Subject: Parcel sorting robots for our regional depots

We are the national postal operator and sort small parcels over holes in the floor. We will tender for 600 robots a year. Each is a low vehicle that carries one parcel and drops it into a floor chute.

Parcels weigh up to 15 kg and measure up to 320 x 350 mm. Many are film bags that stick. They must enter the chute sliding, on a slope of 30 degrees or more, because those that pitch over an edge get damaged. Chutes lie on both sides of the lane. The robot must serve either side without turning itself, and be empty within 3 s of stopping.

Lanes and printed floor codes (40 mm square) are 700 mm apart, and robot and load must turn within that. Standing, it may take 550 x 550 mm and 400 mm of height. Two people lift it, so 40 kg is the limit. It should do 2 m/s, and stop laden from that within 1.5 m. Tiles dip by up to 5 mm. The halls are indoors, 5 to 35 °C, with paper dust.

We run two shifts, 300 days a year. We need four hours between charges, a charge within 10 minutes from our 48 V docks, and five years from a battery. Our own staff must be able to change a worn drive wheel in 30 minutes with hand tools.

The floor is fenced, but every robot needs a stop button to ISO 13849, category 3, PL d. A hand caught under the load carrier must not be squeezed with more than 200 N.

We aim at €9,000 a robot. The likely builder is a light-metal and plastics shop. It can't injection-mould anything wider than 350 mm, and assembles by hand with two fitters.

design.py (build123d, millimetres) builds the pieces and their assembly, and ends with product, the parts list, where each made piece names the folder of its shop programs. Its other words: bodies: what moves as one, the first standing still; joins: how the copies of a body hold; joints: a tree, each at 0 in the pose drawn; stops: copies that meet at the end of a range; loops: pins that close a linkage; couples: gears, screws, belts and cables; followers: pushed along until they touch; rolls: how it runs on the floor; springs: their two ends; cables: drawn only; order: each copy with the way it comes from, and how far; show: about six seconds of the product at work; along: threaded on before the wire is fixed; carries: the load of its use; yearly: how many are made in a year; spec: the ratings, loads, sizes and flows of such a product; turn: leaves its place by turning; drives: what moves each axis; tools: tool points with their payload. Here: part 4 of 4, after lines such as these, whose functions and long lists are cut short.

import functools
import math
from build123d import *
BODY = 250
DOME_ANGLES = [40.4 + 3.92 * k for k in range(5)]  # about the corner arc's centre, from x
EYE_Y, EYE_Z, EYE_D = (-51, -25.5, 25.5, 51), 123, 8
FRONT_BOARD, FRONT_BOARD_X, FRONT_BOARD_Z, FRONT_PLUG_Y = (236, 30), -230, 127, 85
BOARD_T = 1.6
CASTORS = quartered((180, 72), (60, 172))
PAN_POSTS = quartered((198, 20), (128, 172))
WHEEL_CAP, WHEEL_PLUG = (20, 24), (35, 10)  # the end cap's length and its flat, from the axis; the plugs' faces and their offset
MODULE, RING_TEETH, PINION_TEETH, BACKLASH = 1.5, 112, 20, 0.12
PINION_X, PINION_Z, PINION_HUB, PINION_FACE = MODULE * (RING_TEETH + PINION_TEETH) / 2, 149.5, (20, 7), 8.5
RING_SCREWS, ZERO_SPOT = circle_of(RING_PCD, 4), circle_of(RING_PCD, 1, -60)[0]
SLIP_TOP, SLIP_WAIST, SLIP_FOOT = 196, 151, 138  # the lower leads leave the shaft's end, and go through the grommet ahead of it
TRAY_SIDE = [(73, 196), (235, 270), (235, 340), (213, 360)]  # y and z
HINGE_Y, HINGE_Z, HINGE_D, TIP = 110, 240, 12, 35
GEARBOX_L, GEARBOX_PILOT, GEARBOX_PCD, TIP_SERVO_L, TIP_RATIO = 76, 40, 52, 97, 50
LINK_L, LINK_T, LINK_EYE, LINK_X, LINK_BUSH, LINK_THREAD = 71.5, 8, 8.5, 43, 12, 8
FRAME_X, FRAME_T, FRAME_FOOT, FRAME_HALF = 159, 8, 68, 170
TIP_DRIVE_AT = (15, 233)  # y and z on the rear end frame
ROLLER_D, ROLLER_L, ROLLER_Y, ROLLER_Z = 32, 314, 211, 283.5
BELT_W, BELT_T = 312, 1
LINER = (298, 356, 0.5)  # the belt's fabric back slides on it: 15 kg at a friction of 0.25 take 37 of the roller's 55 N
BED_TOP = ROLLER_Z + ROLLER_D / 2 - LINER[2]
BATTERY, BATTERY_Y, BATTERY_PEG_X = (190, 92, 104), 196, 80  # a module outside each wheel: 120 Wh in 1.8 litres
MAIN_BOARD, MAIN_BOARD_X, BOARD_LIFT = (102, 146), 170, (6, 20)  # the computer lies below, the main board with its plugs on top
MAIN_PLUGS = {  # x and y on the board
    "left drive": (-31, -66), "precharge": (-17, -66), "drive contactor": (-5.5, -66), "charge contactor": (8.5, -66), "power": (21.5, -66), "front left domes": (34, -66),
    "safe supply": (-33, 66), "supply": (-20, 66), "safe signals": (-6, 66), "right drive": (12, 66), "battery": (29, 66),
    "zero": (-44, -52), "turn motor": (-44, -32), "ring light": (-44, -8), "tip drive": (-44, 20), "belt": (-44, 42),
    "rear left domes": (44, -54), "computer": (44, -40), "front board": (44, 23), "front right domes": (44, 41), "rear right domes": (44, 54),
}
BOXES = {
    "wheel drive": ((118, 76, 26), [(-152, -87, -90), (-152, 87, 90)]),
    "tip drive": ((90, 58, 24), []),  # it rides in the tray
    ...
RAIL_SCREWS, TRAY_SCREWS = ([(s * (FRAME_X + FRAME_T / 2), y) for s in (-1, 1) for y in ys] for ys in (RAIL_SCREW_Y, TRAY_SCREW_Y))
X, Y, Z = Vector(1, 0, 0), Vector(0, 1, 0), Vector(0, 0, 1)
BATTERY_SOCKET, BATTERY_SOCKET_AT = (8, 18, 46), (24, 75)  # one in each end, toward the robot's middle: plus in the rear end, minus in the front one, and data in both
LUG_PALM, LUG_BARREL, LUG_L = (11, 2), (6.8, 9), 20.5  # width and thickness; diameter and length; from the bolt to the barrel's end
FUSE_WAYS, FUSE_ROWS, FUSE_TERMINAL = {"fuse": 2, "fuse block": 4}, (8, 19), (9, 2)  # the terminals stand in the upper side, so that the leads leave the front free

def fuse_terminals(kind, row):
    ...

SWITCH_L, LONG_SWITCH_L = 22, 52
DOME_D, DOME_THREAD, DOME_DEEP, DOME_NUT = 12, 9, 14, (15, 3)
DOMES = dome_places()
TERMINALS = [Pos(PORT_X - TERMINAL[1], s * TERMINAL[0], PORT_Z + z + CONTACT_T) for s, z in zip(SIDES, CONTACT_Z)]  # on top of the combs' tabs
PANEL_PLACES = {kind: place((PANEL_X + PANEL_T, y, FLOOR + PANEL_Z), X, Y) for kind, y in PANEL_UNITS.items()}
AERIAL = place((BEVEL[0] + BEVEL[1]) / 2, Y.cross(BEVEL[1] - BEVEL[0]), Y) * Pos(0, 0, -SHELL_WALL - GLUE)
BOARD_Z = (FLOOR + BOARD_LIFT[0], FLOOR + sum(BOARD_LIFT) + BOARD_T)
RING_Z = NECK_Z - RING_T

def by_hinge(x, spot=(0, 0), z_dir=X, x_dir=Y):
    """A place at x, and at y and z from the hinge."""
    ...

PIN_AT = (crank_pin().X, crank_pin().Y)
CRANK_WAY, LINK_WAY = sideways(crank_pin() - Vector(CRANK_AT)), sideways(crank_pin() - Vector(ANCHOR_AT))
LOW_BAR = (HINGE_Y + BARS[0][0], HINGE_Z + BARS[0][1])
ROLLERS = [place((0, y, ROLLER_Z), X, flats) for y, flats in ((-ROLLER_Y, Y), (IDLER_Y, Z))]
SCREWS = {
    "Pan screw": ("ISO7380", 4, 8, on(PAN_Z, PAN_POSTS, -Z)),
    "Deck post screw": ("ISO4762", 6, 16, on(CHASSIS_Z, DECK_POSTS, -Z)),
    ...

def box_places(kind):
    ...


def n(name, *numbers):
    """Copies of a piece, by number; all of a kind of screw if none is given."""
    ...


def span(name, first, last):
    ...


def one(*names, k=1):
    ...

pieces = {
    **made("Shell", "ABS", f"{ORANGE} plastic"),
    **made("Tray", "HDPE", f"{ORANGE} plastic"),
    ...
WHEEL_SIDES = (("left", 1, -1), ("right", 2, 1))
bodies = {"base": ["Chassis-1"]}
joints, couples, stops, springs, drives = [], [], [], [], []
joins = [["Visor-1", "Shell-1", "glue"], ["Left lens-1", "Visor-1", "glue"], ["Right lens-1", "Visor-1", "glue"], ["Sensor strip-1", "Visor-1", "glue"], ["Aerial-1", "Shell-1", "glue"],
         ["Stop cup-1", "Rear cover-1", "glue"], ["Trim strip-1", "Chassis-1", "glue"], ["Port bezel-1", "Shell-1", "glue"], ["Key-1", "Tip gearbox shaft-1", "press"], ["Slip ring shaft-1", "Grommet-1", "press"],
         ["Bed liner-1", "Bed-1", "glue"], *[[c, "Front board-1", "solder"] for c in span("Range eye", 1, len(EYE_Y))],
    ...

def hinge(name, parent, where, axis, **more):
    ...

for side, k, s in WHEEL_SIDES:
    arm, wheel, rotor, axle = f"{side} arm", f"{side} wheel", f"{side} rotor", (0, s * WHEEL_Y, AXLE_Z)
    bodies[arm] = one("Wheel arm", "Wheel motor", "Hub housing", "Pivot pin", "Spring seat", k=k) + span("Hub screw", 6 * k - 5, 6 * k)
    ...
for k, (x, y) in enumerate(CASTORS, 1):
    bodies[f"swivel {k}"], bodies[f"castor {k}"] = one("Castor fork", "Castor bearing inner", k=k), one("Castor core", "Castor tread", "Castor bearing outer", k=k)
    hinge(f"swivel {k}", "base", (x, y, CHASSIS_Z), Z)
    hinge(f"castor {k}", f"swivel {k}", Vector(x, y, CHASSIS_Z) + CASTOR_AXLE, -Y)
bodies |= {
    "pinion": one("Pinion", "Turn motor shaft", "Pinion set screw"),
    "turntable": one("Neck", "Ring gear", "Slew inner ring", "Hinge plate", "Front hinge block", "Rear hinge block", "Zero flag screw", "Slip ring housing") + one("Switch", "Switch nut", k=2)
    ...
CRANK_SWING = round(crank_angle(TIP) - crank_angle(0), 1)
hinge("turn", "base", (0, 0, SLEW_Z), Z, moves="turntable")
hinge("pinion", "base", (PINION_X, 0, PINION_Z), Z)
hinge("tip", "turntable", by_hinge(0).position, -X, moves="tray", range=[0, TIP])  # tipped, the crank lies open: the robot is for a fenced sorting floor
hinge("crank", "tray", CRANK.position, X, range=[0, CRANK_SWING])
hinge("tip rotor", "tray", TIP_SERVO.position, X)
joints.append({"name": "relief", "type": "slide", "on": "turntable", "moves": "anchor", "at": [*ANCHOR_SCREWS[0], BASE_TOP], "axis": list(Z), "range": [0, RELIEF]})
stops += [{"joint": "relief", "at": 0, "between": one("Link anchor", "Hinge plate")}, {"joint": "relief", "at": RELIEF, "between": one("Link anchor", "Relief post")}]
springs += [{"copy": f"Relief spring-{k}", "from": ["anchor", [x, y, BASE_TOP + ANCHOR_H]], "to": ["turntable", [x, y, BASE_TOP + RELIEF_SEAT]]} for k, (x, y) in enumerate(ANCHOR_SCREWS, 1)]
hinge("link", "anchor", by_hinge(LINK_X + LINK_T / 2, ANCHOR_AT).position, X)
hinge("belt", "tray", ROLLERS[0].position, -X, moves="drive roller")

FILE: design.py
hinge("idler", "tray", ROLLERS[1].position, -X)
TURN_RATIO = RING_TEETH / PINION_TEETH
couples += [{"follows": "pinion", "drive": "turn", "ratio": -TURN_RATIO, "between": ["Pinion-1", "Ring gear-1"]},
            {"follows": "tip rotor", "drive": "crank", "ratio": TIP_RATIO, "between": ["Tip gearbox sun-1", "Tip gearbox shaft-1"], "unit": True},
            {"follows": "idler", "drive": "belt", "between": ["Idler roller-1", "Motor roller-1"], "belt": "Belt-1"}]
drives += [{"joint": "turn", "by": ["Turn motor-1", "Turn motor shaft-1"], "rated": 8, "peak": 16, "speed": 110},
           {"joint": "crank", "by": ["Tip motor-1", "Tip rotor-1"], "rated": 28, "peak": 55, "speed": 360, "brake": True},
           {"joint": "belt", "by": ["Motor roller axle-1", "Motor roller-1"], "rated": 0.9, "peak": 2, "speed": 2100}]


def put(copies, way=Z, travel=60, **more):
    return {"put": copies, "from": [round(v, 4) for v in way], "travel": travel, **more}


def group(name, *steps):
    return {"group": name, "steps": list(steps)}


def outward(where):
    return Plane(where).z_dir


def wheel_unit(side, k, s):
    """It goes in from below, and comes out that way with the belly pan off."""
    out = Y * s
    return [group(f"{side} rim", {"put": n("Rim", k)}, put(n("Tyre", k), out, 40)),  # the tyre is moulded on
            group(f"{side} pivot", {"put": n("Pivot block", k)}, *[{"put": n("Pivot bush", 2 * k - j), "path": [[0, way * 11, 0], [0, 0, 30]]} for j, way in ((1, 1), (0, -1))]),
            group(f"{side} unit", {"put": n("Wheel arm", k)}, put(n("Spring seat", k), Z, 15), put([f"@{side} pivot"], X, 40), put(n("Pivot pin", k), -Y, 50),
                  put(one("Wheel motor", "Wheel rotor", "Hub housing", "Hub sun", "Hub", k=k), out, 80), put(span("Hub screw", 6 * k - 5, 6 * k), -out, 70),
                  put([f"@{side} rim"], out), put(span("Rim screw", 8 * k - 7, 8 * k), out, 30)),
            put([f"@{side} unit"], -Z, 120), put(span("Pivot block screw", 3 * k - 2, 3 * k), -Z, 40),
            group(f"{side} stop", {"put": n("Droop plate", k)}, put(n("Droop pad", k), Z, 10)), put([f"@{side} stop"], -Z, 30)]


ALL_CASTORS = [c for part in ("head", "fork", "core", "tread", "bearing outer", "bearing inner") for c in span(f"Castor {part}", 1, len(CASTORS))]
order = [
    {"put": ["Chassis-1"]}, put(span("Dowel", 1, 4), -Z, 15), put(ALL_CASTORS, -Z, 20), put(span("Pan standoff", 1, len(PAN_POSTS)), -Z, 20),
    put(span("Deck post", 1, 4) + span("Plate post", 1, 4) + n("Cover post", 1, 2)), put(n("Deck post screw") + n("Foot screw"), -Z, 30),
    *[step for side in WHEEL_SIDES for step in wheel_unit(*side)], put(n("Droop plate screw"), -Z, 30),
    group("camera", {"put": ["Camera bracket-1"]}, put(["Floor camera-1"], Z, 30), put(n("Camera screw"), -Z, 50), put(n("Short standoff", 5, 6), -Z, 40), put(["Ring light-1"], -Z, 40),
          put(n("Board screw", 5, 6), -Z, 40)), put(["@camera"], Z, 100),
    put(n("Wheel tub", 1, 2), Z, 110), put(n("Tub screw"), Z, 140),
    group("contacts", {"put": ["Contact block-1"]}, put(n("Contact", 1, 2), X, 25)),  # the block is moulded over the contacts
    group("port", {"put": ["Port bracket-1"]}, put(["@contacts"], -X, 40), put(n("Board screw", 7, 8), -X, 30),  # on the bench, where both leads are bolted on
          put(n("Cable lug", 1, 2), Z, 15), put(n("Terminal washer", 1, 2), Z, 15), put(n("Terminal screw"), Z, 30), put(n("Terminal nut", 1, 2), -Z, 10)),
    put(["@port"], Z, 140), put(n("Wheel drive", 1, 2) + n("Contactor", 1, 2) + one("Precharge module", "Safety relay", "Converter 24 V", "Converter 12 V"), Z, 140), put(n("Unit screw"), Z, 140),
    put(n("Battery", 1, 2), Z, 140), *[step for side, k, _ in WHEEL_SIDES for step in (group(f"{side} strap", {"put": n("Battery strap", k)}, put(n("Battery pad", k), -Z, 120)), put([f"@{side} strap"], Z, 140))],
    put(n("Bracket screw"), Z, 140),
    put(span("Short standoff", 1, 4), Z, 20), put(["Controller-1"], Z, 110), put(span("Long standoff", 1, 4), Z, 20), put(["Main board-1"], Z, 70), put(span("Board screw", 1, 4), Z, 20),
    group("fuses", {"put": ["Fuse panel-1"]}, put(one("Fuse block"), X, 40), put(one("Main fuse", "Service plug"), X, 40), put(n("Fuse screw"), X, 40)), put(["@fuses"], Z, 110), put(n("Panel screw"), Z, 140),
    put(n("Spring", 1, 2)),
    group("deck", {"put": ["Deck-1"]}, put(["Grommet-1"], Z, 15), put(n("Spring seat", 3, 4) + n("Bump pad", 1, 2), -Z, 15), put(one("Turn motor", "Turn motor shaft"), -Z, 30), put(n("Turn motor screw"), Z, 30), put(["Pinion-1"], Z, 30),
          put(n("Pinion set screw"), outward(SCREWS["Pinion set screw"][3][0]), 15), put(one("Slew outer ring", "Slew inner ring"), Z, 30), put(n("Slew screw"), Z, 30), put(["Switch-1"], -Z, 20), put(["Switch nut-1"], -Z, 20)),
    put(["@deck"], Z, 150), put(n("Deck screw"), Z, 30),
    group("turntable", {"put": ["Neck-1"]}, put(n("Dowel", 5, 6), Z, 40), put(["Ring gear-1"], -Z, 20), put(n("Ring gear screw") + n("Zero flag screw"), -Z, 30)),
    put(["@turntable"], Z, 40), put(n("Neck screw"), Z, 60), put(one("Slip ring housing", "Slip ring shaft"), Z, 100), put(n("Slip ring screw"), Z, 60),  # the harness is plugged in now, with the body open all round
    put(["Bumper-1"], -Z, 50), put(["Belly pan-1"], -Z, 30), put(n("Pan screw"), -Z, 20), {"put": ["Trim strip-1"], "in_place": "wound"},
    group("front board", {"put": ["Front board-1"]}, put(span("Range eye", 1, len(EYE_Y)), -X, 10)),
    group("visor", {"put": ["Visor-1"]}, put(["@front board"], X, 30), put(n("Visor screw"), X, 20)),
    group("shell", {"put": ["Shell-1"]}, put(["@visor"], X, 40), put(one("Left lens", "Right lens", "Sensor strip", "Port bezel"), -X, 20), put(["Aerial-1"], -outward(AERIAL), 10),
          *[step for k, p in enumerate(DOMES, 1) for step in (put(one("Dome collar", "Dome", k=k), outward(p), 20), put(n("Dome nut", k), -outward(p), 15))]),
    put(["@shell"], Z, 230),
    group("cover", {"put": ["Rear cover-1"]}, put(["Stop cup-1"], X, 40), put(one("Stop button body", "Stop button head", "Start button", "Power switch"), X, 40),
          put(one("Stop button nut", "Start button nut", "Power switch nut"), -X, 30), put(["Stop button contacts-1"], -X, 20)),
    put(["@cover"], X, 70), put(n("Cover screw"), X, 30),
    put(["Top plate-1"], Z, 100), put(n("Plate screw"), Z, 30),
    group("link", {"put": ["Link-1"]}, put(n("Link bush", 1, 2), -X, 15)), group("anchor", {"put": ["Link anchor-1"]}, put(["@link"], -X, 15), put(["Link screw-1"], -X, 30)),
    group("front block", {"put": ["Front hinge block-1"]}, put(n("Dowel", 7, 8), -Z, 15), put(one("Hinge bearing outer", "Hinge bearing inner"), -X, 15)),
    group("rear block", {"put": ["Rear hinge block-1"]}, put(n("Dowel", 9, 10), -Z, 15), put(one("Hinge bearing outer", "Hinge bearing inner", k=2), X, 15), put(["Switch-2"], X, 25), put(["Switch nut-2"], X, 15)),
    *[group(f"buffer {k}", {"put": n("Buffer", k)}, put(n("Buffer nut", k), -Z, 15)) for k in (1, 2)],
    *[group(f"relief {k}", {"put": n("Relief post", k)}, put(n("Relief spring", k), -Z, 70)) for k in (1, 2)],
    group("hinge", {"put": ["Hinge plate-1"]}, *[put([f"@{name}"], Z, 50) for name in ("front block", "rear block", "anchor", "relief 1", "relief 2", "buffer 1", "buffer 2")],
          put(n("Block screw"), -Z, 30)),
    group("tip drive", {"put": ["Motor rib-1"]}, put(one("Tip gearbox", "Tip gearbox sun", "Tip gearbox shaft"), -X, 40), put(n("Gearbox screw"), X, 20), put(one("Tip motor", "Tip rotor"), -X, 40),
          put(n("Motor screw"), -X, 110), put(["Key-1"], -CRANK_WAY.normalized(), 10), put(["Crank-1"], X, 20), put(n("Crank set screw"), -CRANK_WAY.normalized(), 10)),
    group("cradle", {"put": ["@tip drive"]}, put(["Cradle bar-1"], -Y, 20), put(["Cradle bar-2"], Y, 20), put(["Hinge ear-1"], -Y, 10), put(n("Rib screw", 1), -Y, 40), put(n("Rib screw", 2), Y, 40),
          put(["Long switch-1"], Z, 60), put(["Switch nut-3"], Z, 15)),
    group("rear frame", {"put": ["End frame-2"]}, put(["Tip drive-1"], -X, 20), put(n("Tip drive screw"), -X, 40)),
    group("tipper", {"put": ["@hinge"]}, put(["@cradle"], Z, 100), put(["Hinge pin-1"], X, 95), put(["Circlip-1"], -X, 10),  # on the bench, open all round
          put(n("Rib screw", 3), Y, 40), put(n("Hinge set screw"), Z, 30), put(["Link screw-2"], X, 30),  # the ear finds its place on the pin before its screw is tightened
          put(["End frame-1"], -X, 20), put(["@rear frame"], X, 40), put(n("Frame screw", 1, 2), -X, 30), put(n("Frame screw", 3, 4), X, 30)),
    group("tray", {"put": ["Tray-1"]}, put(["@tipper"], Z, 200), put(span("Tray bush", 1, len(TRAY_SCREWS)), -Z, 20), put(n("Tray screw"), -Z, 25)),
    put(["@tray"], Z, 100), put(n("Hinge plate screw"), Z, 130),
    group("idler", {"put": ["Idler roller-1"]}, put(["Idler axle-1"], X, 340), put(one("Idler bearing outer", "Idler bearing inner"), -X, 25), put(one("Idler bearing outer", "Idler bearing inner", k=2), X, 25)),
    group("bed", {"put": ["Bed-1"]}, put(n("Clinch nut", 1, 2, 3), X, 10), put(n("Clinch nut", 4, 5, 6), -X, 10), put(["Bed liner-1"], Z, 10)),
    group("conveyor", {"put": ["Front rail-1"]}, put(["@bed"], X, 20), put(n("Bed screw", 1, 2, 3), -X, 20), put(one("Motor roller axle", "Motor roller"), X, 20), put(["@idler"], Y, 30), put(["Belt-1"], X, 340),
          put(["Rear rail-1"], X, 20), put(n("Bed screw", 4, 5, 6), X, 20), put(n("Jack screw"), Y, 30)),  # until the jack screws go in, the idler lies 5 further in and the belt is slack
    put(["@conveyor"], Z, 110), put(n("Rail screw"), Z, 80),
]


def cable(d, colour, *corners):
    """Straight runs and bends of three diameters and a bit. A body named at a corner holds the cable from that bend on."""
    spots, body = [Vector(c[:3]) for c in corners], (*corners[0], "base")[3]
    ways = [(b - a).normalized() for a, b in zip(spots, spots[1:])]
    through = [(body, spots[0], ways[0])]
    for corner, spot, before, after in zip(corners[1:], spots[1:], ways, ways[1:]):
        reach = 3.15 * d * math.tan(math.radians(before.get_angle(after)) / 2)
        if reach > 0.1:
            through.append((body, spot - before * reach, before))
        body = corner[3] if len(corner) > 3 else body
        through.append((body, spot + after * reach, after))
    through.append((body, spots[-1], ways[-1]))
    return {"d": d, "finish": f"{colour} rubber", "through": [[b, [round(v, 2) for v in p], [round(v, 4) for v in w]] for b, p, w in through]}


def plug(name, z, aside=0):
    """Straight up out of a plug of the main board, to the height z."""
    x, y = MAIN_PLUGS[name]
    return (MAIN_BOARD_X + x, y + aside, BOARD_Z[1] + BOARD_T), (MAIN_BOARD_X + x, y + aside, z)


def top(kind, along, z, k=0):
    """Straight up out of a terminal on top of a cased unit."""
    x, y, foot = (box_places(kind)[k] * Pos(along, 0, BOXES[kind][0][2])).position
    return (x, y, foot), (x, y, z)


def fused(kind, way, row, z):
    """Straight up out of a unit on the fuse panel. The fuse block's ways are left drive, tip drive, right drive and feed; row 0 is minus, row 1 plus."""
    x, y, foot = (PANEL_PLACES[kind] * fuse_terminals(kind, row)[way] * Pos(0, 0, FUSE_TERMINAL[1])).position
    return (x, y, foot), (x, y, z)


def port_lead(k, x):
    """Straight out of a lug of the charging port, to x."""
    spot = (TERMINALS[k] * Pos(LUG_L, 0, LUG_BARREL[0] / 2)).position
    return tuple(spot), (x, spot.Y, spot.Z)


def tip_plug(y, x):
    """Straight out of a plug of the tip drive, to x."""
    return (FRAME_X - BOXES["tip drive"][0][2], y, TIP_DRIVE_AT[1], "tray"), (x, y, TIP_DRIVE_AT[1])


def slip_lead(x, y, z):
    """Straight down out of the slip ring's shaft."""
    return (x, y, SLIP_FOOT), (x, y, z)


def back(corners):
    return corners[::-1]


def socket(side, end, z, x):
    """Straight out of the socket in the front (-1) or rear end of the left (-1) or right battery, to x."""
    y = side * (BATTERY_Y - BATTERY_SOCKET_AT[0])
    return (end * (BATTERY[0] / 2 + BATTERY_SOCKET[0]), y, z), (x, y, z)


def dome_bus(corner):
    """The backs of a corner's five sensors; a short lead runs from each to the next."""
    return [tuple((p * Pos(0, 0, -DOME_DEEP - 1.5)).position) for p in DOMES[corner * len(DOME_ANGLES):][:len(DOME_ANGLES)]]


# Rails
#   Battery         two modules of 24 V, 5 Ah in series: 240 Wh, for 4 hours at a mean of 50 W (computer and sensors 17, drives, brakes and relays 18, motion 15).
#                   The service plug with the 80 A main fuse links them: pulled, it leaves every rail dead. It faces the rear hatch, beside the fuse block.
#                   The cells bear 15000 cycles, which is the robot's life
#   48 V traction   battery, 80 A peak, through the drive contactor to the fuse block; 10 mm2 cores.
#                   From there a run of its own to each drive: 30 A fuse and 4 mm2 to each wheel, 15 A and 1.5 mm2 through the slip ring to the tip drive.
#                   The precharge module fills the drives' capacitors, at 2.2 A, before the contactor closes
#   48 V charging   dock, 60 A for 5 minutes, through the charge contactor, open until the dock is found, to the battery; 10 mm2 cores.
#                   A thin lead from the dock's side wakes a flat battery, and feeds it 2 A until the logic runs
#   48 V auxiliary  the right module's own output, which it limits to 7.5 A, to both converters, and back by the minus bar
#                   the power switch turns the battery's outputs on, by a core of its data cable
#   24 V            converter, 8 A: main board and safety relay. Behind a resettable fuse each, on the main board: every drive's logic and brake, 0.75 A; zero switch, 0.1 A
#   24 V safe       through the safety relay: turn motor; and behind a fuse each, belt, 2.5 A; coils of contactors and precharge module, 0.5 A; both safe-torque-off channels, 0.1 A
#   12 V            converter, 5 A: computer, and from its USB socket the floor camera
#   5 V, 3.3 V      made on the main board: domes, front board, ring light, encoder, gyro, logic
# Loads and inputs
#   wheel motors, 31 A peak    a wheel drive each; a cable for motor and brake, and one for the encoder, with a loop at the arm
#   tip motor, 16 A peak       tip drive, beside it in the tray; a cable for motor and brake, and one for the encoder
#   three brakes, 0.4 A each   the brake output of each drive; without current their springs close them
#   turn motor, 2 A limit      H-bridge of the main board; one cable for motor and encoder
#   motor roller, 3.5 A peak   its own driver; supply, speed and direction from the main board, through slip ring and hinge
#   inductive switches         tray down and tray tipped: the tip drive's limit inputs; zero: an input of the main board
#   dome sensors               a bus for each corner, from the main board
#   stop button                two channels, one cable there and one back, to the safety relay. It tells the controller at once, which brakes all axes;
#                              after 1.5 s it opens both safe-torque-off channels of each drive, which drops the brakes, and the safe 24 V.
#                              It resets when the start button is let go, and only if both contactors' mirror contacts have closed
#   drives, battery, computer  CAN bus from the main board; the drives' cables also carry 24 V and both safe-torque-off channels
# The controller keeps to 1.5 m/s2 in driving and turning, and to 2.5 m/s2 in stopping. Laden, that takes a friction of 0.44; at 0.4 the robot still stands in 1.1 s.
# The tray opens again if, in closing, the crank meets a load of 5 N m, or gets home without the tray being down.
cables = [
    cable(7, "red", *socket(1, -1, 140, -132), *back(top("contactor", -7, 129))),
    cable(7, "red", (-83.5, 0, 102), (-79, 0, 102), (-12, 11, 123), (109, 47, 137), *back(fused("fuse block", 3, 1, 183))),
    cable(7, "black", *socket(-1, -1, 146, -137), (-119, -136, 168), (52, -103, 175), *back(fused("fuse block", 3, 0, 165))),
    cable(7, "red", *socket(-1, 1, 140, 123), *back(fused("fuse", 0, 1, 190))),
    cable(7, "red", *fused("fuse", 1, 1, 172), *back(socket(1, 1, 146, 121))),
    cable(4.5, "red", *fused("fuse block", 0, 1, 167), (96, -80, 139), (-101, -68, 130), *back(top("wheel drive", 25, 105))),
    cable(4.5, "black", *fused("fuse block", 0, 0, 165), (58, -73, 135), (-96, -67, 124), *back(top("wheel drive", 15, 88))),
    cable(7, "orange", *fused("fuse block", 1, 1, 178), (116, -51, 162), (95, -47, 133), *back(slip_lead(0, -4.5, 110))),
    cable(4.5, "red", *fused("fuse block", 2, 1, 168), (99, -56, 137), (-19, -3, 132), *back(top("wheel drive", 25, 91, 1))),
    cable(4.5, "black", *fused("fuse block", 2, 0, 167), (120, -40, 156), (99, -42, 136), (-48, 32, 110), *back(top("wheel drive", 15, 92, 1))),
    cable(3, "red", *top("precharge", -8, 86), (-102, 15, 102), (-102, 4.5, 102)),
    cable(3, "red", *top("precharge", 0, 85), (-151, 38, 99), (-88, 13, 102), (-88, 4.5, 102)),
    cable(7, "red", *port_lead(1, -186), (-162, 0, 102), (-154.5, 0, 102)),
    cable(7, "red", (-106.5, 0, 102), (-131.5, 0, 102)),
    cable(7, "black", *port_lead(0, -177), *back(socket(-1, -1, 115, -122))),
    cable(2, "red", *socket(1, -1, 110, -118), (-148, 42, 105), (-150, 8, 102), (-150, 4.5, 102)),
    cable(3, "red", *socket(1, 1, 112, 109), *back(top("converter 12", -13, 80))),
    cable(3, "black", *fused("fuse block", 1, 0, 157), (145, -65, 152), *back(top("converter 24", -21, 90))),
    cable(5, "orange", *top("converter 12", -3, 88), (110, 129, 98), *back(top("converter 24", -10, 100))),
    cable(4, "yellow", *top("converter 12", 12, 89), (111, 128, 86), (106, 54, 65), (120, 54, 65)),
    cable(5, "yellow", *top("converter 24", 14, 100), *back(plug("supply", 99))),
    cable(5, "yellow", *plug("safe supply", 86), (140, 71, 144), *back(top("safety relay", -40, 171))),
    cable(4, "yellow", *plug("safe signals", 137), *back(top("safety relay", 0, 165))),
    cable(3, "yellow", (185, -6.7, 112.4), (177, -6.7, 112.4), (171, 12, 130), *back(top("safety relay", 18, 156))),
    cable(3, "yellow", (185, 6.7, 112.4), (176, 6.7, 112.4), (171, 47, 118), *back(top("safety relay", 24, 160))),
    cable(2, "yellow", (217, 56, 120), (209, 56, 120), *back(top("safety relay", 34, 155))),
    cable(2, "yellow", (217, 60, 120), (210, 60, 120), (207, 101, 146), *back(top("safety relay", 38, 154))),
    cable(2, "yellow", *plug("power", 87, -1.25), (213, -60, 120), (217, -60, 120)),
    cable(2, "yellow", *plug("power", 87, 1.25), (213, -56, 120), (217, -56, 120)),
    *[cable(7, "orange", *top("wheel drive", -30, 124, k - 1), (-108, s * 36, 124), (-80, s * 36, 86, f"{side} arm"), (-WHEEL_PLUG[0], s * 36, 86)) for side, k, s in WHEEL_SIDES],

    *[cable(5, "green", *top("wheel drive", -43, 103, k - 1), (-118, s * 36, 103), (-92, s * 36, 66, f"{side} arm"), (-WHEEL_PLUG[0], s * 36, 66)) for side, k, s in WHEEL_SIDES],
    cable(4, "violet", *plug("tip drive", 91), (99, 23, 103), *back(slip_lead(4, 3, 127))),
    cable(4, "grey", *plug("belt", 93), *back(slip_lead(-3, 5, 127))),
    cable(7, "orange", (12.3, -8.6, 188, "turntable"), (73, -26, 190), (76, 10, 244), (66, HINGE_Y, HINGE_Z, "tray"), (113, HINGE_Y, HINGE_Z), *back(tip_plug(38, 112))),
    cable(4, "violet", (9, -12, 182, "turntable"), (44, -28, 183), (82, -24, 184), (83, 0, 243), (78, 102, HINGE_Z, "tray"), (105, 102, HINGE_Z), *back(tip_plug(24, 105))),
    cable(4, "grey", (9, -12, 194, "turntable"), (45, -30, 199), (87, -24, 196), (88, -1, 246), (85, 107, 247, "tray"), (112, 107, 252), (120, -89, 254), (147, -171, 254), (160, -195, 259), (163, -ROLLER_Y, 265), (163, -ROLLER_Y, 277.5)),
    cable(3, "grey", (49, 68, HINGE_Z, "turntable"), (60, 68, HINGE_Z), (60, 117, HINGE_Z, "tray"), (123, 117, HINGE_Z), *back(tip_plug(46, 123))),
    cable(3, "grey", (0, LOW_BAR[0], 232, "tray"), (0, LOW_BAR[0], 244), (100, -45, 244), *back(tip_plug(12, 100))),
    cable(7, "orange", (-129, -14, 231, "tray"), (-129, -78, 232), (109, -78, 232), *back(tip_plug(-2, 109))),
    cable(5, "green", (-148, -14, 231, "tray"), (-148, -87, 232), (118, -87, 232), *back(tip_plug(-14, 118))),
    cable(3, "grey", *plug("zero", 90), (55, -68, 111), (*ZERO_SPOT, 123), (*ZERO_SPOT, RING_Z - 3.2 - SWITCH_L)),
    cable(4, "black", *plug("turn motor", 101), (101, -40, 91), (PINION_X, -30, 37.5), (PINION_X, -19, 37.5)),
    cable(3, "black", *plug("ring light", 92), (98, -27, 93), (32, -16, 69.5)),
    cable(4, "violet", *plug("left drive", 92), (12, -31, 133), (-89, -50, 118), *back(top("wheel drive", 40, 89))),
    cable(4, "violet", *plug("right drive", 97), (156, 73, 94), (-17, 65, 137), (-89, 108, 133), *back(top("wheel drive", 40, 86, 1))),
    cable(4, "violet", *plug("battery", 88), (164, 110, 151), *back(socket(1, 1, 130, 112))),
    cable(4, "violet", *socket(1, -1, 126, -121), (-127, 58, 133), *back(socket(-1, -1, 130, -122))),
    cable(3, "violet", *plug("computer", 99), (235, -40, 87), (230, -40, 67), (220.5, -40, 67)),
    cable(3, "blue", *plug("precharge", 91), (-30, -5, 137), *back(top("precharge", 8, 94))),
    cable(3, "blue", *plug("drive contactor", 92), (40, -18, 97), (-19, -18, 95), (-95, -26, 92), (-95, -15, 92)),
    cable(3, "blue", *plug("charge contactor", 92), (38, -18, 102), (-28, -18, 100), (-143, -26, 92), (-143, -15, 92)),
    cable(3, "grey", *plug("front left domes", 90), (30, -146, 161), (-100, -181, 161), dome_bus(0)[-1]),
    cable(3, "grey", *plug("front right domes", 89), (93, 127, 162), (-100, 181, 161), dome_bus(1)[-1]),
    cable(3, "grey", *plug("rear left domes", 100), dome_bus(2)[0]),
    cable(3, "grey", *plug("rear right domes", 93), (225, 129, 88), (205, 142, 73), dome_bus(3)[0]),
    *[cable(3, "grey", a, b) for corner in range(4) for a, b in zip(dome_bus(corner), dome_bus(corner)[1:])],
    cable(5, "grey", *plug("front board", 96), (137, 100, 115), (20, 71, 135), (-91, 70, 127), (-226, FRONT_PLUG_Y + 7, FRONT_BOARD_Z)),
    cable(4, "black", (15, 8, 97), (19, 8, 97), (116, 40, 65), (120, 40, 65)),
    cable(1.5, "black", (220.5, 40, 67), (227, 40, 67), (228, 72, 91), (231, 70, 159), (228, 40, 158), (233.5, 34, 164), (233.5, 30, 164)),
]

product = {
    "name": "Parcel sorting robot with tipping belt tray",
    "yearly": 600,
    "pieces": pieces,
    "bodies": bodies,
    "joins": joins,
    "joints": joints,
    "stops": stops,
    "loops": [{"between": ["link", "crank"], "at": list(by_hinge(LINK_X + LINK_T / 2, PIN_AT).position), "axis": [1, 0, 0]}],
    "followers": [{"joint": "relief", "between": one("Link anchor", "Hinge plate"), "toward": -1}],
    "couples": couples,
    "springs": springs,
    "drives": drives,
    "rolls": {"along": [-1, 0, 0], "wheels": [["left wheel", "Tyre-1"], ["right wheel", "Tyre-2"], *[[f"castor {k}", f"Castor tread-{k}"] for k in range(1, len(CASTORS) + 1)]]},
    "tools": [{"on": "Bed-1", "at": [0, 0, BED_TOP + LINER[2] + BELT_T], "payload_kg": 15}],
    "carries": [{"on": ["Bed-1"], "newtons": 150}],
    "cables": cables,
    "order": order,
    "show": [{"move": {"roll": 500}, "seconds": 1.2}, {"move": {"turn": 180}, "seconds": 1.6}, {"move": {"crank": CRANK_SWING}, "seconds": 0.8}, {"move": {"belt": 1440}, "seconds": 0.8, "steady": True},
             {"move": {"crank": 0}, "seconds": 0.8}, {"move": {"turn": 0, "roll": 0}, "seconds": 1.6}],
    "spec": {"grams": 32000,
             "size": [2 * BODY, 2 * BODY, TRAY_SIDE[-1][1]], "volts": 48, "run_hours": 4},
}
